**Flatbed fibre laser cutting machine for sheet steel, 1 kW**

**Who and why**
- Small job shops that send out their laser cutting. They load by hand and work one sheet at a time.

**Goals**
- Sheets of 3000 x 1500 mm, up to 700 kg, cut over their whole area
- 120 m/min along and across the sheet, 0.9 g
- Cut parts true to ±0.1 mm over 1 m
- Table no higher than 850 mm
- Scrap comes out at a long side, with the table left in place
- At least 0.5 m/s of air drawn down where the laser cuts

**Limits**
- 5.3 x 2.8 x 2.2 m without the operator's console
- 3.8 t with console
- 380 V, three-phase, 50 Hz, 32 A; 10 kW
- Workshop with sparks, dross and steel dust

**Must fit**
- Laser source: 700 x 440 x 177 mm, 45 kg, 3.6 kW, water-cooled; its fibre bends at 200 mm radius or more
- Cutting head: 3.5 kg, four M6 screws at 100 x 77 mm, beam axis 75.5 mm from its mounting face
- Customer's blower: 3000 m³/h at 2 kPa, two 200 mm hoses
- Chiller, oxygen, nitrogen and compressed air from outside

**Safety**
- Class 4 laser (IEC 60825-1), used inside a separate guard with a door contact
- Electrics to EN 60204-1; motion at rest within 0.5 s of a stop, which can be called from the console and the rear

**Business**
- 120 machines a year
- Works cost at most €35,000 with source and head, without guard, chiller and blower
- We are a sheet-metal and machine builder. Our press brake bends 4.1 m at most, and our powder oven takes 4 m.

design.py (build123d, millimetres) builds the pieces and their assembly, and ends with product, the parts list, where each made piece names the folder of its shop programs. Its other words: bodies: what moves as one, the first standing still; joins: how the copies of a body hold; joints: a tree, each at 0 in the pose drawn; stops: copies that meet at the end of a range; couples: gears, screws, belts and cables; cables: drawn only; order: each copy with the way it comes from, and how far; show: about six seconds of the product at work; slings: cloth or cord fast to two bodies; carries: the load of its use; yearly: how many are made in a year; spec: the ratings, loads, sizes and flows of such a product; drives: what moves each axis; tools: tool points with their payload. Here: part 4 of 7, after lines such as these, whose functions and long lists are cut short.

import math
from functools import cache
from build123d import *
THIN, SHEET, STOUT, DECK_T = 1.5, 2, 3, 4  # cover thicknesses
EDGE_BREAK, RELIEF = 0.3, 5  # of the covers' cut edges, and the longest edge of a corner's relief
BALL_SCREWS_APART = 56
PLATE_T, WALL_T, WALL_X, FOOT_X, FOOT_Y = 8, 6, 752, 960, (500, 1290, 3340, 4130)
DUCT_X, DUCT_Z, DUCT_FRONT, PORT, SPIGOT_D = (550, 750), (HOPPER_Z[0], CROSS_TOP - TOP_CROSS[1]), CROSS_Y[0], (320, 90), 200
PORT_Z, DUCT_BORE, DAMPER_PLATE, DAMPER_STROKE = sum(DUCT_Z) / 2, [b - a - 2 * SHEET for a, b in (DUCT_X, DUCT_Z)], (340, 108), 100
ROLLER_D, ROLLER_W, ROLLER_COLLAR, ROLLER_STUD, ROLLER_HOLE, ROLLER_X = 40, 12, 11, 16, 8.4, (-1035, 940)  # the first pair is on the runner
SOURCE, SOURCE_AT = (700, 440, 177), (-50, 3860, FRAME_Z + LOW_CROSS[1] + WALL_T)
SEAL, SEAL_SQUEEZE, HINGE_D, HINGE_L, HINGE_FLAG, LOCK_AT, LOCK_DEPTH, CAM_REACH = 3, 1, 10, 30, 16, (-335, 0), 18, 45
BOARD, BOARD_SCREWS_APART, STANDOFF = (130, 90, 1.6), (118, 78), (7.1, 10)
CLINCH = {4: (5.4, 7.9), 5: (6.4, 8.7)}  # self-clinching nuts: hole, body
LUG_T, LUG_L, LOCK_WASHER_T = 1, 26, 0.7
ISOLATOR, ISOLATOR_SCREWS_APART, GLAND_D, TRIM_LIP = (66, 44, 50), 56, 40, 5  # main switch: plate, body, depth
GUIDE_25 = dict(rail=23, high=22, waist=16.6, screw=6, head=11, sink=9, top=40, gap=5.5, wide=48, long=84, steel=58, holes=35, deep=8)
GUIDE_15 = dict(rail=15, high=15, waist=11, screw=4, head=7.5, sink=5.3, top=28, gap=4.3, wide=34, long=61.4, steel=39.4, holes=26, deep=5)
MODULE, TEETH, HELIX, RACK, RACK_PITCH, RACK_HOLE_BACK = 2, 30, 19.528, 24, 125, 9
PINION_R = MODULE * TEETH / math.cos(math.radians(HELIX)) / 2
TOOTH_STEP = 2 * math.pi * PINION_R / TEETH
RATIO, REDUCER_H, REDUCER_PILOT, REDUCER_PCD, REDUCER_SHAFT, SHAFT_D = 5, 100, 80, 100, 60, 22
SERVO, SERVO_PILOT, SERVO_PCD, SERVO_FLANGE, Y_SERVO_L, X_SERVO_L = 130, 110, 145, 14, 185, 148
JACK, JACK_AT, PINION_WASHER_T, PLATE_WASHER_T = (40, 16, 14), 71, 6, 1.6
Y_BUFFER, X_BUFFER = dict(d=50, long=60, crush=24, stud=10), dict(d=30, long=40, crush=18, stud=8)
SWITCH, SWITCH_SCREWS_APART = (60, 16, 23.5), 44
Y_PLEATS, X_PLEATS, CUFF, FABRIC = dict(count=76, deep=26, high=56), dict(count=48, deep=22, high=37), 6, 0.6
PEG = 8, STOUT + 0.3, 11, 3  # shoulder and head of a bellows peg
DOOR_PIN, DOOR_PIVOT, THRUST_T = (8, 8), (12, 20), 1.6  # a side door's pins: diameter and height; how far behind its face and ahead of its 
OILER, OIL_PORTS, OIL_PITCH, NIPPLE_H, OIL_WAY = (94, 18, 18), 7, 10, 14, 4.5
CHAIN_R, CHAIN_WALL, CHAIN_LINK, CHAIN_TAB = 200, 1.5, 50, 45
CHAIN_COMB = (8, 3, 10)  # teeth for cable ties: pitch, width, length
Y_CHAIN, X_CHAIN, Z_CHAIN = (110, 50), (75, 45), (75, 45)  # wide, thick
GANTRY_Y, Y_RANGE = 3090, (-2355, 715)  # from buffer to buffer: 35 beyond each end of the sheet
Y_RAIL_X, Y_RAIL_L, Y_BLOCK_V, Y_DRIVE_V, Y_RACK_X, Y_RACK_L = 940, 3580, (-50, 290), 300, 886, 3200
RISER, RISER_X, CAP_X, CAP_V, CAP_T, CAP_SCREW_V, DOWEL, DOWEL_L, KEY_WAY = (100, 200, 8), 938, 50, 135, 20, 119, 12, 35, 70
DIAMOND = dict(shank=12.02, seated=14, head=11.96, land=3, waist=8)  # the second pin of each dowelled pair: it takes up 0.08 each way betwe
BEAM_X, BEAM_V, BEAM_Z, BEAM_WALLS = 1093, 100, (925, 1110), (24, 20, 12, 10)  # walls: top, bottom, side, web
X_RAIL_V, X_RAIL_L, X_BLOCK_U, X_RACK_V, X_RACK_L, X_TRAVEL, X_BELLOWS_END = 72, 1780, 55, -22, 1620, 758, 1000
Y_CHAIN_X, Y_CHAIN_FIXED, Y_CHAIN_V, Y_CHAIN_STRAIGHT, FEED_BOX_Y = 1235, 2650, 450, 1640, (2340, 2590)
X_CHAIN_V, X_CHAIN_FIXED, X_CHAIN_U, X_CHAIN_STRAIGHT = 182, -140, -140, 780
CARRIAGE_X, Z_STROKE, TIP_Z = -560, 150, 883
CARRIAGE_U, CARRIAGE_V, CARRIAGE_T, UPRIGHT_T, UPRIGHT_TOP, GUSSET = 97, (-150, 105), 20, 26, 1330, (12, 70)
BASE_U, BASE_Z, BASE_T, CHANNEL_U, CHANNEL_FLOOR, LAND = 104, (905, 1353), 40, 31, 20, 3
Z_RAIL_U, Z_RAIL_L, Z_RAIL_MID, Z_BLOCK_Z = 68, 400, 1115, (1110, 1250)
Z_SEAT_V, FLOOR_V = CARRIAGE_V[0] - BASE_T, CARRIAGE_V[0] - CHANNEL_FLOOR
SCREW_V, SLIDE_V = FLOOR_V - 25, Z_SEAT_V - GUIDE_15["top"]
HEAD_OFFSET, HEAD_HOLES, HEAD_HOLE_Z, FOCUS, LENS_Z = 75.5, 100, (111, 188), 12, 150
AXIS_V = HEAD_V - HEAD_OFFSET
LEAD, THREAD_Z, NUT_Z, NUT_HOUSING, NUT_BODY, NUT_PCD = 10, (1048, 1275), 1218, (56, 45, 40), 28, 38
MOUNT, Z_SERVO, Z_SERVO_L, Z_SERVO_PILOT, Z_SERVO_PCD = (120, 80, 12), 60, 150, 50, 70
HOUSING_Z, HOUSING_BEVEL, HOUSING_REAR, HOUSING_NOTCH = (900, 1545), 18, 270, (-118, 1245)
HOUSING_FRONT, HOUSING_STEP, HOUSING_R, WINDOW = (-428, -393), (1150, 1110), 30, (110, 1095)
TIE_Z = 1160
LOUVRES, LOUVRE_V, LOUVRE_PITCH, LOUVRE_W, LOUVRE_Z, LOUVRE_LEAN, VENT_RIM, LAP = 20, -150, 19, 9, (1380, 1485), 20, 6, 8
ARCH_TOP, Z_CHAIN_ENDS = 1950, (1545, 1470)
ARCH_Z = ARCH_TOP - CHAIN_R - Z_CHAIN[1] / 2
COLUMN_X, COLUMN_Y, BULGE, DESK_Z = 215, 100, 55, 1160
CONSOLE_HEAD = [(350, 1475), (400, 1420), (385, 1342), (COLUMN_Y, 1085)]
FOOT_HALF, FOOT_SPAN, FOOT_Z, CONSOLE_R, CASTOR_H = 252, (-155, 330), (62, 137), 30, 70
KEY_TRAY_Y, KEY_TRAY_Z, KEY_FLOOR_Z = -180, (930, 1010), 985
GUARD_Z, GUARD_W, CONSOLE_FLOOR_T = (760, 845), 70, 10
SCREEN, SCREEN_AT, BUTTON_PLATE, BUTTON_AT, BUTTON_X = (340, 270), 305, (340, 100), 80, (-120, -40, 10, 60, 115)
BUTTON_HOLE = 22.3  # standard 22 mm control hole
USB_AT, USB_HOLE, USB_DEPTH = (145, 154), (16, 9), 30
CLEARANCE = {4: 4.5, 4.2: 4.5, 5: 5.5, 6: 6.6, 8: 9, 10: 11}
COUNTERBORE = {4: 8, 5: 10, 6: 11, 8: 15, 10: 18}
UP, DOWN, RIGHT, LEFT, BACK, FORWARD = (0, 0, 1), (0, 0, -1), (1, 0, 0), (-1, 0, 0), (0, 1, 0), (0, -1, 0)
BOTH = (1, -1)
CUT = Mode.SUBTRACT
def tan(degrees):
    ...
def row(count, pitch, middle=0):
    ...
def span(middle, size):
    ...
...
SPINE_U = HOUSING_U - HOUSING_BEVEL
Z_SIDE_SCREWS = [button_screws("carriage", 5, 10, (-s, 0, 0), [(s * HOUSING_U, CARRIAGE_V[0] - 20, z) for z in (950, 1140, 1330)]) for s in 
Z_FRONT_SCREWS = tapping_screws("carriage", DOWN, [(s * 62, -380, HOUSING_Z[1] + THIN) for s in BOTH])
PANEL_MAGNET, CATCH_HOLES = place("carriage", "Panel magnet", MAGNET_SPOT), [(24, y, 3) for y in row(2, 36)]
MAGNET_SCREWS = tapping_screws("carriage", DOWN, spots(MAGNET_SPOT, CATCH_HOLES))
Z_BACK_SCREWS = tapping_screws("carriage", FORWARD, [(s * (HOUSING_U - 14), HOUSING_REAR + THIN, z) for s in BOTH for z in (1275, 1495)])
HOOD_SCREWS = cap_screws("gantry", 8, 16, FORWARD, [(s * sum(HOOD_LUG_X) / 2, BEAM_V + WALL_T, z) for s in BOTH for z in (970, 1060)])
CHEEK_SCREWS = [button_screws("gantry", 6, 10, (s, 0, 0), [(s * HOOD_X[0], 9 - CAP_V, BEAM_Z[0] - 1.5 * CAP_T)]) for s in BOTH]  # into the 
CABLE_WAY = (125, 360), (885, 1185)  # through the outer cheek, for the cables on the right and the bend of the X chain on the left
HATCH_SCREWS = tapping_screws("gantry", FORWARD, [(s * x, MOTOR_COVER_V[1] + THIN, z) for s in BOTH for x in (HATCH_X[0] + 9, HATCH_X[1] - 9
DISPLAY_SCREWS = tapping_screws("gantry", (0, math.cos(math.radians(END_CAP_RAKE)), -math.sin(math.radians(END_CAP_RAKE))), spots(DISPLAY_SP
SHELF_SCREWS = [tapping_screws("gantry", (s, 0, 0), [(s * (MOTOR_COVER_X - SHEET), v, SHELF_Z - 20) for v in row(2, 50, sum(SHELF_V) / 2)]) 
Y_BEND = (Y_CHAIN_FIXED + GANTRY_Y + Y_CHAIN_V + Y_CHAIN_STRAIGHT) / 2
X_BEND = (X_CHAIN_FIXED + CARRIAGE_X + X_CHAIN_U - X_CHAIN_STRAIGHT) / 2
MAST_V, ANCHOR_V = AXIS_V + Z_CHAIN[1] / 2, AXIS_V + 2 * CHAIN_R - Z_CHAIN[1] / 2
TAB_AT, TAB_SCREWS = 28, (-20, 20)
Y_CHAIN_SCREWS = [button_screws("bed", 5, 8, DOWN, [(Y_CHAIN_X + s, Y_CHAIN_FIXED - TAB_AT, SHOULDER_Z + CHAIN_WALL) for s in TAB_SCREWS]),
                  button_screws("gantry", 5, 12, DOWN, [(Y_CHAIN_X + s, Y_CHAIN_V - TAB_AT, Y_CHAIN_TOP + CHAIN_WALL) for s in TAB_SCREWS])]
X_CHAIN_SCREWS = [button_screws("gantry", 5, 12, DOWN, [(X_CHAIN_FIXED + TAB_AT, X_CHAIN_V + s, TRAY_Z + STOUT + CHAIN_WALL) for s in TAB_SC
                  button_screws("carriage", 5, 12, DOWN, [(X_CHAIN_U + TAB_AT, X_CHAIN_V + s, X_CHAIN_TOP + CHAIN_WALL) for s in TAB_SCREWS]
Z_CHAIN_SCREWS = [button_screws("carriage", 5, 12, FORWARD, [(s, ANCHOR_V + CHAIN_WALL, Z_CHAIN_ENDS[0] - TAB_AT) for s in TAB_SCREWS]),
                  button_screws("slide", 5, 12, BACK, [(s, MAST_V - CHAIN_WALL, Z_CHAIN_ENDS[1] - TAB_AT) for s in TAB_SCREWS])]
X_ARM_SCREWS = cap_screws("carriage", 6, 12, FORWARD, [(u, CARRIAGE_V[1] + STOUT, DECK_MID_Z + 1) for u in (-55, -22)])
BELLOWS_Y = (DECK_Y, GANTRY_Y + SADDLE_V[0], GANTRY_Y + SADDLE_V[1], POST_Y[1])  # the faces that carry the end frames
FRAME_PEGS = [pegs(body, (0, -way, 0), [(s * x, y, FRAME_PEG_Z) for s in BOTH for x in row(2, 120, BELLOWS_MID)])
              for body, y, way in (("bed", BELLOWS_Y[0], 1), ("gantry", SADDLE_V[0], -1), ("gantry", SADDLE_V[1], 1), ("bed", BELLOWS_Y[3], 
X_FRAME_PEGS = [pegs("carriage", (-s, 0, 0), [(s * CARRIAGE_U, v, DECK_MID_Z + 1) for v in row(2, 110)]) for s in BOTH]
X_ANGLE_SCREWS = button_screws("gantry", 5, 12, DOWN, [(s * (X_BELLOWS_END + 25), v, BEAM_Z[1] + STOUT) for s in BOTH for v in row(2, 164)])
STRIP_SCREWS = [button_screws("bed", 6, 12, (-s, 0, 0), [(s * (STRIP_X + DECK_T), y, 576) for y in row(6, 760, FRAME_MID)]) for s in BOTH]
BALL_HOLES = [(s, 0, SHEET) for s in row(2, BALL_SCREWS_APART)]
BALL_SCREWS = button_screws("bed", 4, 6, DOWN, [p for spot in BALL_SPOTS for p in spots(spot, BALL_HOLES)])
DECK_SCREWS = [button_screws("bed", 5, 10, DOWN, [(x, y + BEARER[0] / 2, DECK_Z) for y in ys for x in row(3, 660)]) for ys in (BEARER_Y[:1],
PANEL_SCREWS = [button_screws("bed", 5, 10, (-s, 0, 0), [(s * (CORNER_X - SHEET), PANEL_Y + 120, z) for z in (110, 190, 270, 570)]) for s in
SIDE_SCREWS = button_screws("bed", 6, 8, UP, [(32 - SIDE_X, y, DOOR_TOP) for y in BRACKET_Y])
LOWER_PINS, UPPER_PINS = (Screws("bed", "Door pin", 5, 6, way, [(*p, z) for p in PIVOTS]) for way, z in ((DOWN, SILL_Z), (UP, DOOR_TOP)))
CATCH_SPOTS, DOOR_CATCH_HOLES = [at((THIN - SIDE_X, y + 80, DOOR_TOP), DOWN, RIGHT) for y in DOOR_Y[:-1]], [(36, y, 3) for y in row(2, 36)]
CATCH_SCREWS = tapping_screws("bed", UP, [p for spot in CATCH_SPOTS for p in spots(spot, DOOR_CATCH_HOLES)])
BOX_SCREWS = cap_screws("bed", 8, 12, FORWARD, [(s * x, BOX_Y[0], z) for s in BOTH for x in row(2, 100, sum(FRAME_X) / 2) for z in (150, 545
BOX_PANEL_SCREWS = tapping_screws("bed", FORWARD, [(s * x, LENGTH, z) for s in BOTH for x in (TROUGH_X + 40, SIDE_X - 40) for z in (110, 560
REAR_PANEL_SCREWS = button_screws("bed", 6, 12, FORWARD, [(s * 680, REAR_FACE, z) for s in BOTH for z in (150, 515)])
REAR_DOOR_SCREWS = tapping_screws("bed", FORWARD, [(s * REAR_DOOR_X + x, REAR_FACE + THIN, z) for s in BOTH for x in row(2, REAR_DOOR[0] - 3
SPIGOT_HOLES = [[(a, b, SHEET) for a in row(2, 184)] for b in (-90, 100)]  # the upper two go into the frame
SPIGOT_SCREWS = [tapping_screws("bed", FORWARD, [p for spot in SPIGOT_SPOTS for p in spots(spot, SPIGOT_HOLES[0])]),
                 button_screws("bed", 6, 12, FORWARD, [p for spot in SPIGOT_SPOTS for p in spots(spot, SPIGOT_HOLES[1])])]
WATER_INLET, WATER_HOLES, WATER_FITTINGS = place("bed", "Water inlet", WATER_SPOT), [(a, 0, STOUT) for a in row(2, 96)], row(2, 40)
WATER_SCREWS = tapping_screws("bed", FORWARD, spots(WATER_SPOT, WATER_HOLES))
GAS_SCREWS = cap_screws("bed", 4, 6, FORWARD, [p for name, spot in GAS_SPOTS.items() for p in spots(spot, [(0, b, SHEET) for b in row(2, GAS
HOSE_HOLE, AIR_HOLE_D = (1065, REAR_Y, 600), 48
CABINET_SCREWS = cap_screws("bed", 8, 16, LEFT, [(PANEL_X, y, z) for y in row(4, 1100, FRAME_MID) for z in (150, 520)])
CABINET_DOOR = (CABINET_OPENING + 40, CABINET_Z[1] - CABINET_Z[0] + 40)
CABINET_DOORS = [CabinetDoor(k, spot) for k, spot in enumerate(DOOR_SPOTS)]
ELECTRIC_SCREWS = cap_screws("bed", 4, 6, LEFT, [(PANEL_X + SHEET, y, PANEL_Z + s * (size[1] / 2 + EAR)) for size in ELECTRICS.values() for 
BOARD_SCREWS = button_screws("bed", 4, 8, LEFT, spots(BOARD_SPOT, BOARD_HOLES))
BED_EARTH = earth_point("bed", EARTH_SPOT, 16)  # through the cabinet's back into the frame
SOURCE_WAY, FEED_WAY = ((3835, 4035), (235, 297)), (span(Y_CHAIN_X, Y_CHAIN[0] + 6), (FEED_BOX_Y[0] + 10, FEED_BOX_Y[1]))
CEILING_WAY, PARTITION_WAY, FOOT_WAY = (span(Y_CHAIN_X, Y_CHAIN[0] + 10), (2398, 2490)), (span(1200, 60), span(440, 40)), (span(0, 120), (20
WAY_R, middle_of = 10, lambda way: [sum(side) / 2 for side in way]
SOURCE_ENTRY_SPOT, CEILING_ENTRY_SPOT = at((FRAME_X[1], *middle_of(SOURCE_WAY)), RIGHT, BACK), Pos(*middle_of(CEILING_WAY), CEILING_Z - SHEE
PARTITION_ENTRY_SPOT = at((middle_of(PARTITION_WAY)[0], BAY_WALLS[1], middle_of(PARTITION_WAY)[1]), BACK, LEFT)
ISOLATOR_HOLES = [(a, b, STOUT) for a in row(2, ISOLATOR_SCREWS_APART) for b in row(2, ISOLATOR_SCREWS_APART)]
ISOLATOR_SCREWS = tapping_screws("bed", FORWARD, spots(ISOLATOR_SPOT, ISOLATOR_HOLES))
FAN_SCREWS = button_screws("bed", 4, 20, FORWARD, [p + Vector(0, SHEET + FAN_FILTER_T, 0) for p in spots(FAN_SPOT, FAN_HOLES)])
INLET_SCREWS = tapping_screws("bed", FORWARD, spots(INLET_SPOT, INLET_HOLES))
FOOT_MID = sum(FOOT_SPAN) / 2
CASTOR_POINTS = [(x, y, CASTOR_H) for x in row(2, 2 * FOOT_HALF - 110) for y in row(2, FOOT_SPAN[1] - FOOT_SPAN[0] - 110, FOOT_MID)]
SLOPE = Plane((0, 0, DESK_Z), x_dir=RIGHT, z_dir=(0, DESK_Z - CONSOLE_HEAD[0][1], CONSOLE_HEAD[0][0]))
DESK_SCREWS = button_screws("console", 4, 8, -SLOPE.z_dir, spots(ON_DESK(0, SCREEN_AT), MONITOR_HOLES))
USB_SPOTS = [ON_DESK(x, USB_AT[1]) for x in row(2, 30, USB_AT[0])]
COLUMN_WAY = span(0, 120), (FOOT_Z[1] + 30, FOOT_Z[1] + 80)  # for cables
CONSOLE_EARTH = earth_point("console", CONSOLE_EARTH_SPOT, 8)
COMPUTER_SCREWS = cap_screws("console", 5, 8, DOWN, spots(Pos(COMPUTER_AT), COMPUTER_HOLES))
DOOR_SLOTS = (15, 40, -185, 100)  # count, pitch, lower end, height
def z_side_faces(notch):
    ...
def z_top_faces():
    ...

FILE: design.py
def make_z_top(edge=EDGE_BREAK):
    sides = z_side_faces([])[:1]
    with BuildPart() as top:
        add(folded(z_top_faces(), THIN, DOWN, beside=sides + flipped(sides)))
        slab(level(HOUSING_Z[1] - THIN), [rectangle(span(0, Z_CHAIN[0] + 8), span(v, Z_CHAIN[1] + 8), 3) for v in (AXIS_V, AXIS_V + 2 * CHAIN_R)], THIN, CUT)
        tap(Z_FRONT_SCREWS)
        break_edges(top, edge, seam=lambda p: abs(p.X) > HOUSING_U - 2 * THIN)
    return top.part


def make_z_front(edge=EDGE_BREAK):
    (low, top), (upper, lower), (step_top, step_low) = HOUSING_Z, HOUSING_FRONT, HOUSING_STEP
    profile = [(-369, top + THIN), (upper, top + THIN), (upper, step_top), (lower, step_low), (lower, low)]
    with BuildPart() as front:
        add(folded(run_along("x", profile, 1 - SPINE_U, SPINE_U - 1), THIN, DOWN, {1: HOUSING_R}))
        slab(facing(lower + THIN), rectangle(span(0, WINDOW[0]), (low + 12, WINDOW[1]), 8), THIN, CUT)
        clear(Z_FRONT_SCREWS)
        break_edges(front, edge)
    return front.part


def make_z_tie():  # holds the housing's sides together in front of the head
    front, inner = HOUSING_FRONT[0] + SHEET, BASE_U - 12
    half = [(SPINE_U - 2.5, front), (BASE_U, front + 19), (BASE_U, AXIS_V), (inner, AXIS_V), (inner, front + 34, 10)]
    with BuildPart() as tie:
        slab(level(TIE_Z), half + [(-u, *rest) for u, *rest in reversed(half)], SHEET)
        tap(MAGNET_SCREWS)
    return tie.part


def make_z_back(edge=EDGE_BREAK):
    eave, top = HOUSING_NOTCH[1], HOUSING_Z[1]
    half = [(HOUSING_U, eave), (HOUSING_U, top - HOUSING_BEVEL), (SPINE_U, top)]
    with BuildPart() as back:
        slab(facing(HOUSING_REAR + THIN), half + [(-u, z) for u, z in reversed(half)], THIN)
        clear(Z_BACK_SCREWS)
        break_edges(back, edge)
    return back.part


def make_z_chain_anchor():
    top = HOUSING_Z[1] - THIN
    with BuildPart() as anchor:
        add(folded(run_along("x", [(ANCHOR_V - 40, top), (ANCHOR_V, top), (ANCHOR_V, Z_CHAIN_ENDS[0] - CHAIN_TAB)], -36, 36), STOUT, DOWN))
        clear(Z_CHAIN_SCREWS[0])
    return anchor.part


# ======== Console

BULGE_R = (COLUMN_X ** 2 + BULGE ** 2) / (2 * BULGE)
BULGE_ANGLE = math.degrees(math.asin(COLUMN_X / BULGE_R))


def foot_plate(z, t):
    slab(level(z), rectangle(span(0, 2 * (FOOT_HALF - SHEET)), (FOOT_SPAN[0] + SHEET, FOOT_SPAN[1] - SHEET), CONSOLE_R - SHEET), t)


def make_console_floor():
    with BuildPart() as floor:
        foot_plate(CASTOR_H, CONSOLE_FLOOR_T)
        rods(CASTOR_POINTS, UP, 10, CONSOLE_FLOOR_T, CUT)
    return floor.part


def make_console_foot(edge=EDGE_BREAK):
    with BuildPart() as foot:
        foot_plate(FOOT_Z[1] - WALL_T, WALL_T)
        tap(COMPUTER_SCREWS, CONSOLE_EARTH[2], through=10)
        break_edges(foot, edge)
    return foot.part


def u_band(half, front, rear, z):
    add(folded(run_along("z", [(-half, rear), (-half, front), (half, front), (half, rear)], *z), SHEET, RIGHT, {k: CONSOLE_R - SHEET for k in (1, 2)}))


def make_console_skirt(edge=EDGE_BREAK):
    with BuildPart() as skirt:
        u_band(FOOT_HALF, FOOT_SPAN[0], FOOT_MID - 0.1, FOOT_Z)
        break_edges(skirt, edge)
    return skirt.part


def make_keyboard_tray(edge=EDGE_BREAK):
    with BuildPart() as tray:
        u_band(COLUMN_X + SHEET, KEY_TRAY_Y, 40, KEY_TRAY_Z)
        break_edges(tray, edge)
    return tray.part


def make_keyboard_shelf():
    with BuildPart() as shelf:
        r = CONSOLE_R - SHEET
        slab(level(KEY_FLOOR_Z), [(-COLUMN_X, -4), (-COLUMN_X, KEY_TRAY_Y + SHEET, r), (COLUMN_X, KEY_TRAY_Y + SHEET, r), (COLUMN_X, -4)], SHEET)
        rods([(0, BULGE_R - BULGE, KEY_FLOOR_Z)], UP, 2 * BULGE_R + 0.4, SHEET, CUT)
    return shelf.part


def make_column_side(edge=EDGE_BREAK):
    with BuildPart() as side:
        slab(across(COLUMN_X - SHEET), [(-1.5, FOOT_Z[1]), (-1.5, DESK_Z - 1), *CONSOLE_HEAD, (COLUMN_Y, FOOT_Z[1])], SHEET)
        break_edges(side, edge)
    return side.part


def make_column_front(edge=EDGE_BREAK):
    half = math.degrees(math.asin((COLUMN_X - SHEET - 0.03) / BULGE_R))
    centre = Axis((0, BULGE_R - BULGE, 0), UP)
    with BuildPart() as front:
        root = Plane.YZ * outline(rectangle((-BULGE, SHEET - BULGE), (FOOT_Z[1], DESK_Z - SHEET - 0.1)))
        revolve(root.rotate(centre, -half), centre, 2 * half)
        break_edges(front, edge)
    return front.part


def make_console_desk(edge=EDGE_BREAK):
    x = COLUMN_X - SHEET
    with BuildPart() as desk:
        add(folded(run_along("x", [(-BULGE - 5, DESK_Z), (0, DESK_Z), *CONSOLE_HEAD[:2]], -x, x), SHEET, DOWN, beside=run_along("x", CONSOLE_HEAD[1:3], -x, x)))
        rods([(0, BULGE_R - BULGE, DESK_Z - 10)], UP, 2 * BULGE_R, 400, Mode.INTERSECT)
        slab(SLOPE.offset(-SHEET), [rectangle(span(0, SCREEN[0] - 28), span(SCREEN_AT, SCREEN[1] - 28), 3), rectangle(span(0, BUTTON_PLATE[0]), span(BUTTON_AT, BUTTON_PLATE[1]), 5)], SHEET, CUT)
        slab(SLOPE.offset(-SHEET), [rectangle(span(spot.position.X, USB_HOLE[0]), span(USB_AT[1], USB_HOLE[1])) for spot in USB_SPOTS], SHEET, CUT)
        clear(DESK_SCREWS, d=CLINCH[4][0])
        break_edges(desk, edge, stepped=True)
        if edge:  # the bowed front
            centre, half = Axis((0, BULGE_R - BULGE, 0), UP), BULGE_ANGLE - 1
            bevels = [Plane.YZ * outline([(2 * edge - BULGE, z + s * edge), (-edge - BULGE, z + s * edge), (-edge - BULGE, z - 2 * s * edge)]) for s, z in zip(BOTH, (DESK_Z, DESK_Z - SHEET))]
            revolve([bevel.rotate(centre, -half) for bevel in bevels], centre, 2 * half, mode=CUT)
    return desk.part


def make_column_back(edge=EDGE_BREAK):
    x = COLUMN_X - SHEET
    with BuildPart() as back:
        add(folded(run_along("x", [(COLUMN_Y, FOOT_Z[1]), *CONSOLE_HEAD[:0:-1]], -x, x), SHEET, FORWARD, beside=run_along("x", CONSOLE_HEAD[:2], -x, x)))
        slab(facing(COLUMN_Y), rectangle(*COLUMN_WAY, 15), SHEET, CUT)
        break_edges(back, edge)
    return back.part


def make_right_column_guard(edge=EDGE_BREAK):
    x, (low, top), foot = COLUMN_X + THIN, GUARD_Z, FOOT_Z[1]
    fold = Vector(x, -3.5, 0)
    tip = fold + Vector(-GUARD_W, 0, 0).rotate(Axis.Z, BULGE_ANGLE - 1)
    side = [(x, fold.Y, foot), (x, COLUMN_Y + 2, foot), (x, COLUMN_Y + 2, top), (x, fold.Y, top)]
    front = [(x, fold.Y, foot), (x, fold.Y, top), (tip.X, tip.Y, low), (tip.X, tip.Y, foot)]
    with BuildPart() as guard:
        add(folded([side, front], THIN, LEFT))
        break_edges(guard, edge)
    return guard.part


def make_left_column_guard(edge=EDGE_BREAK):
    return other_hand(make_right_column_guard(edge))


def make_button_plate():  # lies sunk behind its opening in the desk
    with BuildPart() as plate:
        slab(Plane.XY, rectangle(*[span(0, side + 2 * LAP) for side in BUTTON_PLATE], 5), SHEET)
        rods([(x, 0, 0) for x in BUTTON_X], UP, BUTTON_HOLE, SHEET, CUT)
    return plate.part


# ======== Bought: fasteners

CAP_HEAD, BUTTON_HEAD, SOCKET = {4: 7, 5: 8.5, 6: 10, 8: 13, 10: 16}, {4: (7.6, 2.2), 5: (9.5, 2.75), 6: (10.5, 3.3)}, {4: 3, 5: 4, 6: 5, 8: 6, 10: 8}


def hexagon(across_flats, z, high, mode=Mode.ADD):
    with BuildSketch(level(z)) as section:
        RegularPolygon(across_flats / 2, 6, major_radius=False)
    extrude(section.sketch, high, mode=mode)


def make_screw(name):
    kind, d, length = SCREW_SIZES[name]
    shank = [(0, -length), (d / 2 - 0.5, -length), (d / 2, 0.5 - length), (d / 2, 0)]
    with BuildPart() as screw:
        if kind == "ISO4762":
            spun([*shank, (CAP_HEAD[d] / 2, 0), (CAP_HEAD[d] / 2, 0.9 * d), (CAP_HEAD[d] / 2 - 0.1 * d, d), (0, d)])
            hexagon(SOCKET[d], 0.45 * d, d, CUT)
        elif kind == "ISO7380":
            head, high = BUTTON_HEAD[d]
            spun([*shank, (head / 2, 0), (head / 2, 0.15 * high), (0.45 * head, 0.4 * high), (0.2 * head, high), (0, high)])
            hexagon(0.6 * d, 0.4 * high, high, CUT)
        else:
            spun([(0, -length), (0.4, -length), (d / 2, 3.4 - length), (d / 2, 0), (4, 0), (4, 2), (2.6, 3.5), (0, 3.5)])
            block(span(0, 4), span(0, 0.9), (1.5, 4), CUT)
            block(span(0, 0.9), span(0, 4), (1.5, 4), CUT)
    return screw.part


def nut(across_flats, d, high):
    with BuildPart() as part:
        hexagon(across_flats, 0, high)
        rods([(0, 0, 0)], UP, d, high, CUT)
    return part.part


def make_foot_nut():
    return nut(30, 20, 18)


def make_lock_nut():  # M12 x 1 bearing nut
    return nut(19, 12, 8)


def make_button_nut():  # M22 x 1.5
    return nut(26, 22, 6)


def make_gland_nut():  # M40 x 1.5
    return nut(46, GLAND_D, 6)


def make_thin_nut_m6():
    return nut(10, 6, 3)


def make_self_locking_nut_m5():
    with BuildPart() as part:
        add(nut(8, 5, 4.7))
        spun([(2.5, 4.7), (3.75, 4.7), (3.2, 6.2), (2.5, 6.2)])
    return part.part


def make_washer_m8():
    with BuildPart() as washer:
        spun(rectangle((4.2, 8), (0, PLATE_WASHER_T)))
    return washer.part


def make_washer_m10():
    with BuildPart() as washer:
        spun(rectangle((5.25, 10), (0, 2)))
    return washer.part


def make_nut_m8():
    return nut(13, 8, 6.8)


def make_bellows_peg():
    d, long, head, high = PEG
    with BuildPart() as peg:
        spun([(0, -10), (2, -10), (2.5, -9.5), (2.5, 0), (d / 2, 0), (d / 2, long), (head / 2, long), (head / 2, long + high - 1), (head / 2 - 1, long + high), (0, long + high)])
        hexagon(3, long, high, CUT)
    return peg.part


def make_door_pin():
    d, high = DOOR_PIN
    with BuildPart() as pin:
        spun([(0, -6), (2, -6), (2.5, -5.5), (2.5, 0), (d / 2, 0), (d / 2, high - 1), (d / 2 - 1, high), (0, high)])
        hexagon(4, high - 4, 4, CUT)
    return pin.part


def make_standoff():
    with BuildPart() as standoff:
        spun(rectangle((2, STANDOFF[0] / 2), (0, STANDOFF[1])))
    return standoff.part


def clinch_nut(d):
    shank, body = (size / 2 for size in CLINCH[d])
    with BuildPart() as clinch:
        spun([(d / 2, -0.9), (shank, -0.9), (shank, 0), (body, 0), (body, 2), (d / 2, 2)])
    return clinch.part


def make_clinch_nut_m4():
    return clinch_nut(4)


def make_clinch_nut_m5():
    return clinch_nut(5)


def make_earth_lug():  # M6
    with BuildPart() as lug:
        rods([(0, 0, 0)], UP, 12, LUG_T)
        block((0, LUG_L / 2), span(0, 6), (0, LUG_T))
        rods([(LUG_L / 2 - 2, 0, 3.5)], RIGHT, 7, LUG_L / 2 + 2)
        rods([(0, 0, 0)], UP, 6.4, LUG_T, CUT)
    return lug.part


def make_lock_washer():  # M6
    with BuildPart() as washer:
        spun(rectangle((3.2, 5.5), (0, LOCK_WASHER_T)))
    return washer.part


def make_dowel():
    with BuildPart() as dowel:
        Cylinder(DOWEL / 2, DOWEL_L, align=(Align.CENTER, Align.CENTER, Align.MIN))
        chamfer(dowel.edges().filter_by(GeomType.CIRCLE), 1.2)
    return dowel.part


def make_diamond_pin():
    shank, head, land, waist = (DIAMOND[size] / 2 for size in ("shank", "head", "land", "waist"))
    seated, tip, lead = DIAMOND["seated"], math.sqrt(head ** 2 - land ** 2), 1.2
    with BuildPart() as pin:
        spun([(0, 0), (shank - lead, 0), (shank, lead), (shank, seated), (head, seated), (head, DOWEL_L - lead), (head - lead, DOWEL_L), (0, DOWEL_L)])
        flank = [(-DOWEL, land), (-tip, land), (0, waist), (tip, land), (DOWEL, land), (DOWEL, DOWEL), (-DOWEL, DOWEL)]
        slab(level(seated), [flank, [(-x, -y) for x, y in flank]], DOWEL_L - seated, CUT)
    return pin.part


# ======== Bought: guides and drives

def rail_section(guide, play=0):
    w, n, h = guide["rail"] / 2 + play, guide["waist"] / 2 + play, guide["high"]
    half = [(w, -play), (w, 0.45 * h), (n, 0.58 * h), (n, 0.68 * h), (w, 0.8 * h), (w, 0.95 * h + play), (w - 0.05 * h, h + play)]
    return half + [(-y, z) for y, z in reversed(half)]


def rail(guide, length):
    with BuildPart() as bar:
        slab(across(-length / 2), rail_section(guide), length)
        rods(rail_holes(guide, length), DOWN, CLEARANCE[guide["screw"]], guide["high"], CUT)
        rods(rail_holes(guide, length), UP, guide["head"], guide["sink"], CUT)
    return bar.part


def guide_block(guide):
    with BuildPart() as runner:
        block(span(0, guide["steel"]), span(0, guide["wide"]), (guide["gap"], guide["top"]))
        block(span(0, guide["long"]), span(0, guide["wide"] - 1.5), (guide["gap"], guide["top"] - 1.5))  # end caps with wipers
        slab(across(-guide["long"] / 2), rail_section(guide, 0.05), guide["long"], CUT)
        rods(block_holes(guide, 0), DOWN, guide["screw"], guide["deep"], CUT)
    return runner.part


def make_y_rail():
    return rail(GUIDE_25, Y_RAIL_L)


def make_x_rail():
    return rail(GUIDE_25, X_RAIL_L)


def make_z_rail():
    return rail(GUIDE_15, Z_RAIL_L)


def make_guide_block_25():
    return guide_block(GUIDE_25)


def make_guide_block_15():
    return guide_block(GUIDE_15)


PRESSURE = math.atan(tan(20) / math.cos(math.radians(HELIX)))  # in the plane of rotation
BACKLASH, KEY, KEY_TOP = 0.12, 6, 13.5  # DIN 6885 key on a 22 shaft


def rack(length):
    lean, count, root = RACK * tan(HELIX), int(length / TOOTH_STEP / 2) + 3, -1.25 * MODULE
    half_gap = lambda y: TOOTH_STEP / 4 + BACKLASH + y * math.tan(PRESSURE)
    teeth = [(k * TOOTH_STEP - lean / 2 + s * half_gap(y), y) for k in range(-count, count + 1) for s, y in ((-1, MODULE), (-1, root), (1, root), (1, MODULE))]
    with BuildPart() as bar:
        extrude(outline([(teeth[-1][0], MODULE - RACK), (teeth[0][0], MODULE - RACK), *teeth]), math.hypot(RACK, lean), dir=(lean, 0, RACK))
        block(span(0, length), span(0, 3 * RACK), (0, RACK), Mode.INTERSECT)
        rods(rack_holes(length), DOWN, CLEARANCE[6], RACK, CUT)
        rods(rack_holes(length), UP, COUNTERBORE[6], RACK, CUT)
    return bar.part


def make_y_rack():
    return rack(Y_RACK_L)


def make_x_rack():
    return rack(X_RACK_L)


def make_pinion():
    involute = lambda angle: math.tan(angle) - angle
    half_tooth = lambda r: math.pi / TEETH / 2 + involute(PRESSURE) - involute(math.acos(min(1, PINION_R * math.cos(PRESSURE) / r)))
    twist = RACK * tan(HELIX) / PINION_R
    radii = [PINION_R + k * MODULE for k in (-1.25, 0, 1)]
    flank = lambda k, s: [Vector(0, -r).rotate(Axis.Z, math.degrees(2 * math.pi * k / TEETH + s * half_tooth(r) - twist / 2)) for r in radii[::-s]]
    with BuildPart() as pinion:
        with BuildSketch() as section:
            with BuildLine():
                for k in range(TEETH):
                    rising, falling = flank(k, -1), flank(k, 1)
                    ThreePointArc(*rising)
                    Line(rising[-1], falling[0])
                    ThreePointArc(*falling)
                    Line(falling[-1], flank(k + 1, -1)[0])
            make_face()
        add(Solid.extrude_linear_with_rotation(section.face(), (0, 0, 0), (0, 0, RACK), math.degrees(twist)))
        rods([(0, 0, 0)], UP, SHAFT_D, RACK, CUT)
        block((0, KEY_TOP + 0.3), span(0, KEY), (0, RACK), CUT)
    return pinion.part

REDUCER_BODY, CARRIER_Z, SUN_Z, HUB_Z, INPUT_BEARING_Z, MOTOR_SHAFT = 90, (10, 35), 15, (35.2, 92), (66, 80), 55


def make_reducer():
    with BuildPart() as case:
        spun([(14.05, -10), (REDUCER_PILOT / 2 - 1, -10), (REDUCER_PILOT / 2, -9), (REDUCER_PILOT / 2, 0), (REDUCER_BODY / 2, 0), (REDUCER_BODY / 2, 68), (60, 80), (14.05, 80)])
        slab(Plane.XY, rectangle(span(0, REDUCER_BODY), span(0, REDUCER_BODY), 8), 20)
        slab(level(80), rectangle(span(0, SERVO), span(0, SERVO), 10), REDUCER_H - 80)
        spun([(0, -10), (14.05, -10), (14.05, CARRIER_Z[0]), (35.05, CARRIER_Z[0]), (35.05, CARRIER_Z[1] + 0.1), (22.05, CARRIER_Z[1] + 0.1), (22.05, REDUCER_H - 6),
              (SERVO_PILOT / 2, REDUCER_H - 6), (SERVO_PILOT / 2, REDUCER_H), (0, REDUCER_H)], CUT)
        spun(rectangle((0, 30.05), INPUT_BEARING_Z), CUT)
        rods([(*p, 0) for p in square(REDUCER_PCD)], UP, 6, 14, CUT)
        rods([(*p, REDUCER_H) for p in square(SERVO_PCD)], DOWN, 8, 20, CUT)
    return case.part


def make_reducer_output():
    end, shoulder = 1 - REDUCER_SHAFT, RACK - REDUCER_SHAFT
    with BuildPart() as shaft:
        spun([(3, end), (SHAFT_D / 2 - 0.5, end), (SHAFT_D / 2, end + 0.5), (SHAFT_D / 2, shoulder), (14, shoulder), (14, CARRIER_Z[0]), (35, CARRIER_Z[0]), (35, CARRIER_Z[1]),
              (7.1, CARRIER_Z[1]), (7.1, SUN_Z - 0.1), (0, SUN_Z - 0.1), (0, end + 16), (3, end + 16)])
        block((8, KEY_TOP), span(0, KEY), (end + 1, shoulder - 2))
    return shaft.part


def make_reducer_input():  # sun shaft with its keyed hub
    floor = REDUCER_H - MOTOR_SHAFT - 1
    with BuildPart() as hub:
        spun([(0, SUN_Z), (7, SUN_Z), (7, HUB_Z[0]), (22, HUB_Z[0]), (22, HUB_Z[1]), (SHAFT_D / 2 + 0.5, HUB_Z[1]), (SHAFT_D / 2, HUB_Z[1] - 0.5), (SHAFT_D / 2, floor), (0, floor)])
        spun(rectangle((22, 30), INPUT_BEARING_Z))
        block((0, KEY_TOP + 0.3), span(0, KEY), (floor, HUB_Z[1]), CUT)
    return hub.part


def servo_plugs(size, length):
    """Where the power and the encoder lead leave a motor, upward."""
    return [(s * size / 5, size / 2 + size / 9, length - size / 4) for s in BOTH]


def servo(size, length, flange_t, pilot, pcd, screw, shaft):
    flat, diagonal, stator, plug = size / 2, pcd / 2 - CAP_HEAD[screw] / 2 - 2, length - size / 4, size / 5.5
    cut = diagonal * math.sqrt(2) - flat
    with BuildPart() as case:
        slab(Plane.XY, rectangle(span(0, size), span(0, size), size / 13), flange_t)
        slab(level(flange_t), [(flat, -cut), (flat, cut), (cut, flat), (-cut, flat), (-flat, cut), (-flat, -cut), (-cut, -flat), (cut, -flat)], stator - flange_t)
        spun([(0, -size / 26), (pilot / 2, -size / 26), (pilot / 2, 0), (0.38 * size, 0), (0.38 * size, length - 3), (0.38 * size - 3, length), (0, length)])  # pilot and encoder cap
        rods(servo_plugs(size, length), DOWN, plug, size / 3)
        rods([(x, y, z - size / 4) for x, y, z in servo_plugs(size, length)], FORWARD, plug * 0.8, size / 4)
        rods([(0, 0, -size / 26)], UP, shaft + 0.1, stator, CUT)
        rods([(0, 0, 2 * flange_t)], UP, 0.4 * size + 1, stator - 4 * flange_t, CUT)
        rods([(*p, 0) for p in square(pcd)], UP, CLEARANCE[screw], flange_t, CUT)
    return case.part


def servo_rotor(size, length, flange_t, shaft, reach):
    stator = length - size / 4
    spun([(0, -reach), (shaft / 2 - 0.5, -reach), (shaft / 2, 0.5 - reach), (shaft / 2, 2 * flange_t), (size / 5, 2 * flange_t), (size / 5, stator - 2 * flange_t - 0.1),
          (shaft / 2, stator - 2 * flange_t - 0.1), (shaft / 2, stator - flange_t), (0, stator - flange_t)])


def keyed_rotor(length):
    with BuildPart() as rotor:
        servo_rotor(SERVO, length, SERVO_FLANGE, SHAFT_D, MOTOR_SHAFT)
        block((8, KEY_TOP), span(0, KEY), (3 - MOTOR_SHAFT, -12))
    return rotor.part


def make_y_servo():
    return servo(SERVO, Y_SERVO_L, SERVO_FLANGE, SERVO_PILOT, SERVO_PCD, 8, SHAFT_D)


def make_y_servo_rotor():
    return keyed_rotor(Y_SERVO_L)


def make_x_servo():
    return servo(SERVO, X_SERVO_L, SERVO_FLANGE, SERVO_PILOT, SERVO_PCD, 8, SHAFT_D)


def make_x_servo_rotor():
    return keyed_rotor(X_SERVO_L)


def make_z_servo():
    return servo(Z_SERVO, Z_SERVO_L, 7, Z_SERVO_PILOT, Z_SERVO_PCD, 5, 14)


def make_z_servo_rotor():
    with BuildPart() as rotor:
        servo_rotor(Z_SERVO, Z_SERVO_L, 7, 14, 30)
    return rotor.part


def make_ball_screw():  # 1610, ends for BK12 and BF12 supports
    foot = THREAD_Z[0] - THREAD_Z[1]
    with BuildPart() as screw:
        spun([(0, foot - 11), (4.5, foot - 11), (5, foot - 10.5), (5, foot), (8, foot), (8, 0), (6, 0), (6, 36), (5, 36), (5, 50.5), (4.5, 51), (0, 51)])
    return screw.part


def make_ball_nut():
    with BuildPart() as ball_nut:
        spun([(8.05, -10), (24, -10), (24, 0), (14, 0), (14, 46), (13, 47), (8.05, 47)])
        block(span(0, 48), span(0, 40), (-10, 47), Mode.INTERSECT)
        rods([(*p, 0) for p in square(NUT_PCD)], DOWN, CLEARANCE[5], 10, CUT)
    return ball_nut.part


def screw_support(length, holes):
    floor = FLOOR_V - SCREW_V
    half = [(30, floor), (30, floor - 32.5), (17, floor - 32.5), (17, floor - 43)]
    slab(Plane.XY, half + [(-x, y) for x, y in reversed(half)], length)
    rods([(s * 23, floor, z) for s in BOTH for z in holes], FORWARD, CLEARANCE[6], 33, CUT)


def make_fixed_support():  # BK12
    with BuildPart() as support:
        screw_support(25, (6, 19))
        spun([(0, 0), (8.05, 0), (8.05, 4.5), (11.05, 4.5), (11.05, 20.5), (8.05, 20.5), (8.05, 25), (0, 25)], CUT)
    return support.part


def make_angular_bearing_pair():  # the turning rings, with their collars
    with BuildPart() as rings:
        spun([(6, 0), (8, 0), (8, 4.5), (11, 4.5), (11, 20.5), (8, 20.5), (8, 25), (6, 25)])
    return rings.part


def make_end_support():  # BF12
    with BuildPart() as support:
        screw_support(20, (10,))
        spun([(0, 0), (6.5, 0), (6.5, 12), (7.55, 12), (7.55, 20), (0, 20)], CUT)
    return support.part


def make_radial_bearing():  # the turning ring of a 6000
    with BuildPart() as ring:
        spun(rectangle((5, 7.5), (0, 8)))
    return ring.part


def make_stop_ring():
    with BuildPart() as ring:
        spun(rectangle((9, 14), (0, 10)))
    return ring.part


def make_coupling():
    with BuildPart() as coupling:
        spun([(5, 0), (16, 0), (16, 13), (14.5, 13), (14.5, 27), (16, 27), (16, 40), (7, 40), (7, 22), (0, 22), (0, 15), (5, 15)])
        for z in (0, 27):  # slits of the clamping hubs
            block((0, 16), span(0, 1), (z, z + 13), CUT)
        rods(CLAMP_HOLES, FORWARD, 7.5, 12, CUT)
        rods(CLAMP_HOLES, BACK, CLEARANCE[4], 4, CUT)
        rods(CLAMP_HOLES, BACK, 4, 20, CUT)
    return coupling.part


def buffer(size, stud):
    r, long, shank = size["d"] / 2, size["long"], size["stud"] / 2
    with BuildPart() as pad:
        spun([(0, -stud), (shank - 0.5, -stud), (shank, 0.5 - stud), (shank, 0), (r, 0), (r, long, 3), (0, long)])
    return pad.part


def make_buffer():
    return buffer(X_BUFFER, X_BUFFERS[0].length)


def make_y_buffer():
    return buffer(Y_BUFFER, Y_BUFFERS[0].length)


def make_limit_switch():
    with BuildPart() as switch:
        slab(Plane.XY, rectangle(span(0, SWITCH[0]), span(0, SWITCH[1]), 3), SWITCH[2])
        rods([(0, 0, SWITCH[2])], DOWN, 12, 0.5, CUT)  # sensing face
        rods(SWITCH_HOLES, DOWN, CLEARANCE[4], SWITCH[2], CUT)
        rods(SWITCH_HOLES, UP, COUNTERBORE[4], SWITCH[2], CUT)
    return switch.part


def make_oil_distributor():  # inlet, five metered outlets and a through port; those that are not used are plugged
    long, wide, high = OILER
    with BuildPart() as manifold:
        block(span(0, long), span(0, wide), (0, high))
        rods([(x, 0, high) for x in row(OIL_PORTS, OIL_PITCH)], UP, 8, NIPPLE_H)
        rods(OILER_HOLES, DOWN, CLEARANCE[4], high, CUT)
    return manifold.part


# ======== Bought: cutting head

HEAD_BODY, HEAD_BODY_Z, HEAD_H, FIBRE_PLUG_TOP, LENS_CARRIER = 34, (43, 274), 364, 490, (40, 24)
GAS_PORT, WATER_PORTS, CONTROL_PORT, SENSOR_PORT = (50, -15, 100), [(50, y, 289) for y in (-14, 10)], (52, 50, 314), (-48, -15, 72)


def make_cutting_head():
    a, b, lug = HEAD_BODY, HEAD_BODY - 9, [(x, HEAD_OFFSET - 5.5, z) for x in row(2, HEAD_HOLES) for z in HEAD_HOLE_Z]
    with BuildPart() as head:
        slab(level(HEAD_BODY_Z[0]), [(a, a), (-a, a), (-a, -b), (-b + 8, -a), (b - 8, -a), (a, -b)], HEAD_BODY_Z[1] - HEAD_BODY_Z[0])
        spun([(0, 22), (18, 22), (18, 29), (21, 29), (29, HEAD_BODY_Z[0]), (22.5, HEAD_BODY_Z[0]), (22.5, 337), (17.5, 337), (17.5, 358), (14, HEAD_H), (11, HEAD_H),
              (11, 450), (6, FIBRE_PLUG_TOP), (0, FIBRE_PLUG_TOP)])  # sensor cone, collimator, QBH socket and the fibre's plug
        slab(level(102), rectangle((-38, 38), (a - 1, HEAD_OFFSET), 5), 221)  # motor and driver
        slab(facing(HEAD_OFFSET), [rectangle((-60, 60), span(z, 18), 6) for z in HEAD_HOLE_Z], 12)
        slab(facing(-a), [(-10, 104), (10, 104), (15, 196), (-15, 196)], 1)  # scale window
        rods([(s * 24, -b, 88) for s in BOTH], FORWARD, 13, 19)  # screws of the window drawer
        rods([(s * 24, -b + 2, 233) for s in BOTH], FORWARD, 7, 9)  # centring screws
        rods(WATER_PORTS, DOWN, 13, 30)
        rods([(x, y, z - 24) for x, y, z in WATER_PORTS], LEFT, 11, 20)
        for (x, y, z), d, high in ((GAS_PORT, 15, 18), (CONTROL_PORT, 16, 12), (SENSOR_PORT, 7, 8)):
            block((0, x + math.copysign(9, x)), span(y, 20), (z - high - 18, z - high))
            rods([(x, y, z)], DOWN, d, high)
        rods(lug, BACK, CLEARANCE[6], 12, CUT)
        rods(lug, FORWARD, COUNTERBORE[6], 7, CUT)
        spun([(0, 22), (5, 22), (14, 100), (14, 330), (0, 330)], CUT)  # beam path
        spun(rectangle((0, LENS_CARRIER[0] / 2 + 0.05), span(LENS_Z, LENS_CARRIER[1] + 2 * FOCUS)), CUT)
    return head.part


def make_sensor_preamplifier():
    long, wide, high = PREAMP
    with BuildPart() as box:
        slab(Plane.XY, rectangle(span(0, long), span(0, wide), 3), STOUT)
        slab(Plane.XY, rectangle(span(0, long - 24), span(0, wide), 3), high)
        rods([(s, 0, high / 2) for s in row(2, 20)], FORWARD, 9, wide / 2 + 8)  # sockets
        rods(PREAMP_HOLES, DOWN, CLEARANCE[4], STOUT, CUT)
    return box.part


def make_focus_lens_carrier():  # with its 30 mm lens
    r, h = LENS_CARRIER[0] / 2, LENS_CARRIER[1] / 2
    with BuildPart() as carrier:
        spun([(0, -4), (14, -2), (14, -h), (r, -h), (r, h), (14, h), (14, 2), (0, 4)])
    return carrier.part


def make_ceramic_ring():
    with BuildPart() as ring:
        spun([(7, 10), (13, 10), (13, 19), (15.5, 19), (15.5, 22), (5, 22), (5, 17), (7, 17)])
    return ring.part


def make_nozzle_lock_ring():
    with BuildPart() as ring:
        spun([(13.2, 17), (21, 17), (21, 28), (18, 28), (18, 19), (13.2, 19)])
        with PolarLocations(22, 12):
            Cylinder(2.2, 60, mode=CUT)
    return ring.part


def make_nozzle():  # 28 mm, M14 x 1
    with BuildPart() as nozzle:
        spun([(1, 0), (2.5, 0), (14, 8), (14, 10), (7, 10), (7, 16), (4.5, 16), (1, 2)])
    return nozzle.part


# ======== Bought: chains and bellows

def chain(size, legs, tabs, opening):
    """An energy chain round its bend. legs: the straight runs at +z and -z; tabs: the wall, 1 above or -1 below, that carries each end bracket."""
    (wide, thick), t = size, CHAIN_WALL
    with BuildPart() as links:
        for inset, mode in ((0, Mode.ADD), (t, CUT)):
            outer, inner = CHAIN_R + thick / 2 - inset, CHAIN_R - thick / 2 + inset
            with BuildSketch(Plane.XZ):
                with BuildLine():
                    Polyline((0, outer), (-legs[0], outer), (-legs[0], inner), (0, inner))
                    Polyline((0, -outer), (-legs[1], -outer), (-legs[1], -inner), (0, -inner))
                    for r in (outer, inner):
                        ThreePointArc((0, r), (r, 0), (0, -r))
                make_face()
            extrude(amount=wide / 2 - inset, both=True, mode=mode)
        steps = round(math.pi * CHAIN_R / CHAIN_LINK)
        joints = [Rot(0, 180 * k / steps, 0) * Pos(0, 0, CHAIN_R) for k in range(steps + 1)]
        joints += [Pos(-k * CHAIN_LINK, 0, s * CHAIN_R) for s, leg in zip(BOTH, legs) for k in range(1, int((leg - 25) // CHAIN_LINK) + 1)]
        with Locations(*joints):
            Box(opening, wide - 14, thick + 10, mode=CUT)  # between the cross bars
            Box(2, wide + 2, thick - 16, mode=CUT)  # between the side plates
        for s, leg, wall in zip(BOTH, legs, tabs):
            z = s * CHAIN_R + wall * (thick - t) / 2
            block((-leg - CHAIN_TAB, -leg), span(0, 64), span(z, t))
            pitch, tooth, long = CHAIN_COMB
            for y in row(8, pitch):
                block((-leg - CHAIN_TAB - long, -leg - CHAIN_TAB), span(y, tooth), span(z, t))
            rods([(-leg - TAB_AT, y, z - t) for y in TAB_SCREWS], UP, CLEARANCE[5], 2 * t, CUT)
    return links.part


def make_y_chain():
    return chain(Y_CHAIN, (Y_BEND - GANTRY_Y - Y_CHAIN_V, Y_BEND - Y_CHAIN_FIXED), (-1, -1), 26)


def make_x_chain():
    return chain(X_CHAIN, (CARRIAGE_X + X_CHAIN_U - X_BEND, X_CHAIN_FIXED - X_BEND), (-1, -1), 26)


def make_z_chain():
    return chain(Z_CHAIN, (ARCH_Z - Z_CHAIN_ENDS[1], ARCH_Z - Z_CHAIN_ENDS[0]), (-1, 1), 2)


def bellows(wide, length, pleats):
    """A pleated way cover with a cuff at each end."""
    def section(y, inset, wall):
        half = [(wide / 2 - inset - wall, -high), (wide / 2 - inset - wall, -inset - wall)], [(wide / 2 - inset, -inset), (wide / 2 - inset, -high)]
        return facing(y) * outline([*half[0], *[(-x, z) for x, z in half[0][::-1] + half[1][::-1]], *half[1]])

    count, deep, high = pleats["count"], pleats["deep"], pleats["high"]
    step = (length - 2 * CUFF) / count / 2
    wall = FABRIC * math.hypot(deep, step) / step
    folds = [section(CUFF + k * step, (deep - wall) * (k % 2), wall) for k in range(2 * count + 1)]
    with BuildPart() as cover:
        loft([section(0, 0, 4), *folds, section(length, 0, 4)], ruled=True, clean=False)
    return cover.part


def make_front_y_bellows():
    return bellows(BELLOWS_X[1] - BELLOWS_X[0], BELLOWS_Y[1] - BELLOWS_Y[0] - 2 * STOUT, Y_PLEATS)


def make_rear_y_bellows():
    return bellows(BELLOWS_X[1] - BELLOWS_X[0], BELLOWS_Y[3] - BELLOWS_Y[2] - 2 * STOUT, Y_PLEATS)


def make_right_x_bellows():
    return bellows(2 * BEAM_V + 4, X_BELLOWS_END - CARRIAGE_X - CARRIAGE_U - STOUT, X_PLEATS)


def make_left_x_bellows():
    return bellows(2 * BEAM_V + 4, X_BELLOWS_END + CARRIAGE_X - CARRIAGE_U - STOUT, X_PLEATS)


# ======== Bought: fittings of the bed

FOOT_STUD, BALL_TOP, BALL_D = 232, 30, 25
SOURCE_PORTS = {"fibre": (150, 60), "water in": (90, 60), "water out": (30, 60), "control": (-20, 60), "mains": (-70, 60)}
INLET_PORTS = {"mains": (-20, -18, 34), "guard": (26, -26, 16), "chiller": (26, 0, 16), "blower": (26, 26, 16), "lamp": (-20, 26, 16)}
HOSE_PORTS = dict(zip(("head in", "head out", "air", "nitrogen", "oxygen"), row(2, 22, -38) + row(3, 22, 38)))  # the gap leaves the lower fixing screw free


def make_levelling_foot():
    with BuildPart() as foot:
        spun([(0, 0), (60, 0), (60, 10), (24, 28), (10, 28), (10, FOOT_STUD - 1), (9, FOOT_STUD), (0, FOOT_STUD)])
        hexagon(30, 28, 14)
        hexagon(14, FOOT_STUD, 16)
    return foot.part


def make_ball_unit():
    with BuildPart() as unit:
        reach = BALL_SCREWS_APART / 2 + 10
        slab(Plane.XY, [(reach + 8, 0, 7), (0, 28, 22), (-reach - 8, 0, 7), (0, -28, 22)], SHEET)
        spun([(0, 0), (21, 0), (21, 14, 4), (13, 22), (0, 22)])
        with Locations((0, 0, BALL_TOP - BALL_D / 2)):
            Sphere(BALL_D / 2)
        rods(BALL_HOLES, DOWN, CLEARANCE[4.2], SHEET, CUT)
    return unit.part


DAMPER_BORE, PISTON, GUIDE_RODS, DAMPER_PORT = 32, (15, 35), [(a, 0, 0) for a in row(2, 220)], (-29, 0, 25)


def make_zone_damper():  # its cover on the duct, with the cylinder
    with BuildPart() as damper:
        slab(Plane.XY, rectangle(span(0, DAMPER_PLATE[0] + 50), span(0, DAMPER_PLATE[1] + 18), 6), STOUT)
        slab(Plane.XY, rectangle(span(0, 46), span(0, 46), 6), PISTON[1] + DAMPER_STROKE + 50)
        rods([DAMPER_PORT], RIGHT, 12, 8)
        rods(GUIDE_RODS, UP, 20, 30)
        rods(GUIDE_RODS, UP, 10.1, 30, CUT)
        spun([(0, 0), (6.05, 0), (6.05, PISTON[0]), (DAMPER_BORE / 2 + 0.05, PISTON[0]), (DAMPER_BORE / 2 + 0.05, PISTON[1] + DAMPER_STROKE), (0, PISTON[1] + DAMPER_STROKE)], CUT)
        rods(DAMPER_HOLES, DOWN, CLEARANCE[4.2], STOUT, CUT)
    return damper.part


def make_damper_plate():  # the cylinder's spring holds it on the port, and air draws it off
    seat = DUCT_X[0] + SHEET - DUCT_X[1]
    with BuildPart() as plate:
        slab(level(seat), rectangle(span(0, DAMPER_PLATE[0]), span(0, DAMPER_PLATE[1]), 8), STOUT)
        spun([(0, seat), (6, seat), (6, PISTON[0]), (DAMPER_BORE / 2, PISTON[0]), (DAMPER_BORE / 2, PISTON[1]), (0, PISTON[1])])
        rods([(a, b, seat) for a, b, _ in GUIDE_RODS], UP, 10, PISTON[1] - seat)
    return plate.part


def make_roller_stud():  # with the inner ring of its bearing
    top = ROLLER_COLLAR + ROLLER_W
    with BuildPart() as stud:
        spun([(0, -ROLLER_STUD), (3.5, -ROLLER_STUD), (4, 0.5 - ROLLER_STUD), (4, 0), (8, 0), (8, ROLLER_COLLAR + 3), (10, ROLLER_COLLAR + 3), (10, top - 3), (8, top - 3), (8, top), (0, top)])
        hexagon(5, top - 4, 4, CUT)
    return stud.part


def make_roller_wheel():
    low, top, r = ROLLER_COLLAR, ROLLER_COLLAR + ROLLER_W, ROLLER_D / 2
    with BuildPart() as wheel:
        spun([(8.05, low), (r, low, 1), (r, top, 1), (8.05, top), (8.05, top - 2.95), (10.05, top - 2.95), (10.05, low + 2.95), (8.05, low + 2.95)])
    return wheel.part


def make_laser_source():
    long, wide, high = SOURCE
    with BuildPart() as source:
        slab(across(-long / 2), rectangle(span(0, wide), (0, high), 3), long)
        slab(Plane.XY, [rectangle(span(x, 50), span(0, wide + 52), 5) for x in row(2, long - 100)], STOUT)
        rods([(long / 2, y, z) for y, z in SOURCE_PORTS.values()], RIGHT, 26, 30)
        slab(level(125), [(long / 2, -90), (long / 2 + 36, -90, 14), (long / 2 + 36, 90, 14), (long / 2, 90)], 20)  # handle
        slab(level(125), rectangle((long / 2, long / 2 + 26), (-80, 80)), 20, CUT)
        rods(SOURCE_HOLES, DOWN, CLEARANCE[6], STOUT, CUT)
    return source.part


def make_door_catch():  # its plunger reaches under the door's flange
    with BuildPart() as catch:
        block((26, 46), span(0, 48), (0, 3))
        block((26, 70), span(0, 16), (0, 26))
        rods([(0, 0, 19)], RIGHT, 11, 26)
        rods(DOOR_CATCH_HOLES, DOWN, CLEARANCE[4.2], 3, CUT)
    return catch.part


def make_panel_magnet():
    with BuildPart() as catch:
        block((0, 32), span(0, 48), (0, 3))
        block((0, 16), span(0, 46), (3, 14))
        rods(CATCH_HOLES, DOWN, CLEARANCE[4.2], 3, CUT)
    return catch.part


def edge_trim(opening, r, t):
    """A rubber U-section all round an opening in a sheet that lies between z = 0 and t."""
    wide, high = (b - a for a, b in opening)
    ring = lambda out: rectangle(span(0, wide + 2 * out), span(0, high + 2 * out), r + out)
    with BuildPart() as trim:
        slab(Plane.XY, ring(0), t)
        for z in (-2, t):
            slab(level(z), ring(TRIM_LIP), 2)
        slab(level(-2), ring(-2), t + 4, CUT)
    return trim.part


def make_cheek_edge_trim():
    return edge_trim(CABLE_WAY, 15, SHEET)


def membrane(opening, t, spot=None):
    """A rubber plate that snaps into an opening and shuts it. At `spot`, it is pierced for each cable that passes."""
    wide, high = (b - a for a, b in opening)
    with BuildPart() as plate:
        add(edge_trim(opening, WAY_R, t))
        slab(Plane.XY, rectangle(span(0, wide), span(0, high), WAY_R), SHEET)
        for point, way, d in crossings(spot) if spot else ():
            if abs(point.X) < wide / 2 and abs(point.Y) < high / 2:
                rods([point - way * 2 * d], way, d, 4 * d, CUT)
    return plate.part


def make_source_cable_entry():
    return membrane(SOURCE_WAY, DECK_T, SOURCE_ENTRY_SPOT)


def make_ceiling_cable_entry():
    return membrane(CEILING_WAY, SHEET, CEILING_ENTRY_SPOT)


def make_partition_cable_entry():
    return membrane(PARTITION_WAY, SHEET, PARTITION_ENTRY_SPOT)


def make_hand_hole_plug():
    return membrane(FOOT_WAY, DECK_T)


def make_feed_edge_trim():
    return edge_trim(FEED_WAY, 15, SHEET)


def make_column_edge_trim():
    return edge_trim(COLUMN_WAY, 15, SHEET)


def grommet(t):
    r = AIR_HOLE_D / 2
    with BuildPart() as ring:
        spun([(r - 2, -2), (r + TRIM_LIP, -2), (r + TRIM_LIP, 0), (r, 0), (r, t), (r + TRIM_LIP, t), (r + TRIM_LIP, t + 2), (r - 2, t + 2)])
    return ring.part


def make_grommet():
    return grommet(DECK_T)


def make_hose_grommet():
    return grommet(SHEET)


GLAND_HOLES = [(*tuple(Vector(9.5, 0).rotate(Axis.Z, 72 * k))[:2], d) for k, d in enumerate((9, 9, 7, 5, 6))]


def make_cable_gland():  # M40 x 1.5
    with BuildPart() as gland:
        spun([(0, 13), (GLAND_D / 2, 13), (GLAND_D / 2, 0), (22, 0), (22, -24), (17, -32), (0, -32)])
        hexagon(46, -6, 6)
        for x, y, d in GLAND_HOLES:
            rods([(x, y, 13)], DOWN, d, 45, CUT)
    return gland.part


def make_main_switch():
    plate, body, deep = ISOLATOR
    with BuildPart() as switch:
        slab(Plane.XY, rectangle(span(0, plate), span(0, plate), 4), STOUT)
        slab(level(-deep), rectangle(span(0, body), span(0, body), 3), deep)
        rods([(0, 0, STOUT)], UP, 56, 14)
        slab(level(STOUT + 14), rectangle(span(0, 14), span(0, 54), 5), 18)  # handle
        rods(ISOLATOR_HOLES, DOWN, CLEARANCE[4.2], STOUT, CUT)
    return switch.part


def make_extraction_spigot():  # from the duct's section to a 200 hose
    taper, long, (low, top) = 90, 150, (holes[0][1] for holes in SPIGOT_HOLES)
    with BuildPart() as spigot:
        slab(Plane.XY, rectangle(span(0, DUCT_BORE[0] + 18), (low - 12, top + 12), 6), SHEET)
        for wall, mode in ((1, Mode.ADD), (0, CUT)):
            with BuildSketch(level(SHEET * wall)) as mouth:
                RectangleRounded(DUCT_BORE[0] + 2 * wall, DUCT_BORE[1] + 2 * wall, 20 + wall)
            with BuildSketch(level(taper)) as neck:
                Circle(SPIGOT_D / 2 - 1.5 + wall)
            loft([mouth.sketch, neck.sketch], ruled=True, mode=mode)
            rods([(0, 0, taper)], UP, SPIGOT_D - 3 + 2 * wall, long - taper, mode)
        for holes, screws in zip(SPIGOT_HOLES, SPIGOT_SCREWS):
            rods(holes, DOWN, CLEARANCE[screws.d], SHEET, CUT)
    return spigot.part


def make_water_inlet():
    with BuildPart() as inlet:
        slab(Plane.XY, rectangle(span(0, 114), span(0, 44), 6), STOUT)
        rods([(a, 0, -20) for a in WATER_FITTINGS], UP, 22, 50)
        rods([(a, 0, -20) for a in WATER_FITTINGS], UP, 9, 50, CUT)
        rods(WATER_HOLES, DOWN, CLEARANCE[4.2], STOUT, CUT)
    return inlet.part


def make_door_seal():
    with BuildPart() as seal:
        for inset, mode in ((4, Mode.ADD), (16, CUT)):
            slab(level(-SEAL_SQUEEZE), rectangle(*[span(0, side - 2 * inset) for side in CABINET_DOOR], 20 - inset), SEAL + SEAL_SQUEEZE, mode)
    return seal.part


def make_door_filter():
    count, pitch, low, high = DOOR_SLOTS
    with BuildPart() as mat:
        slab(level(SEAL - 10), rectangle(span(0, count * pitch + 30), span(low + high / 2, high + 30), 4), 10)
        grid((0, low + high / 2, SEAL - 10), (4, 1), (count * pitch / 4, 1), (count * pitch / 4 - 10, high, 4), CUT)  # the mat between the frame's bars
    return mat.part


def make_hinge_pin_half():
    with BuildPart() as half:
        rods([(0, 0, 0)], FORWARD, HINGE_D, HINGE_L)
        block((1 - HINGE_FLAG, 0), (-HINGE_L, 0), (-HINGE_D / 2, 2.5 - HINGE_D / 2))
        rods([(0, 0, 0)], BACK, 6, HINGE_L - 10)
    return half.part
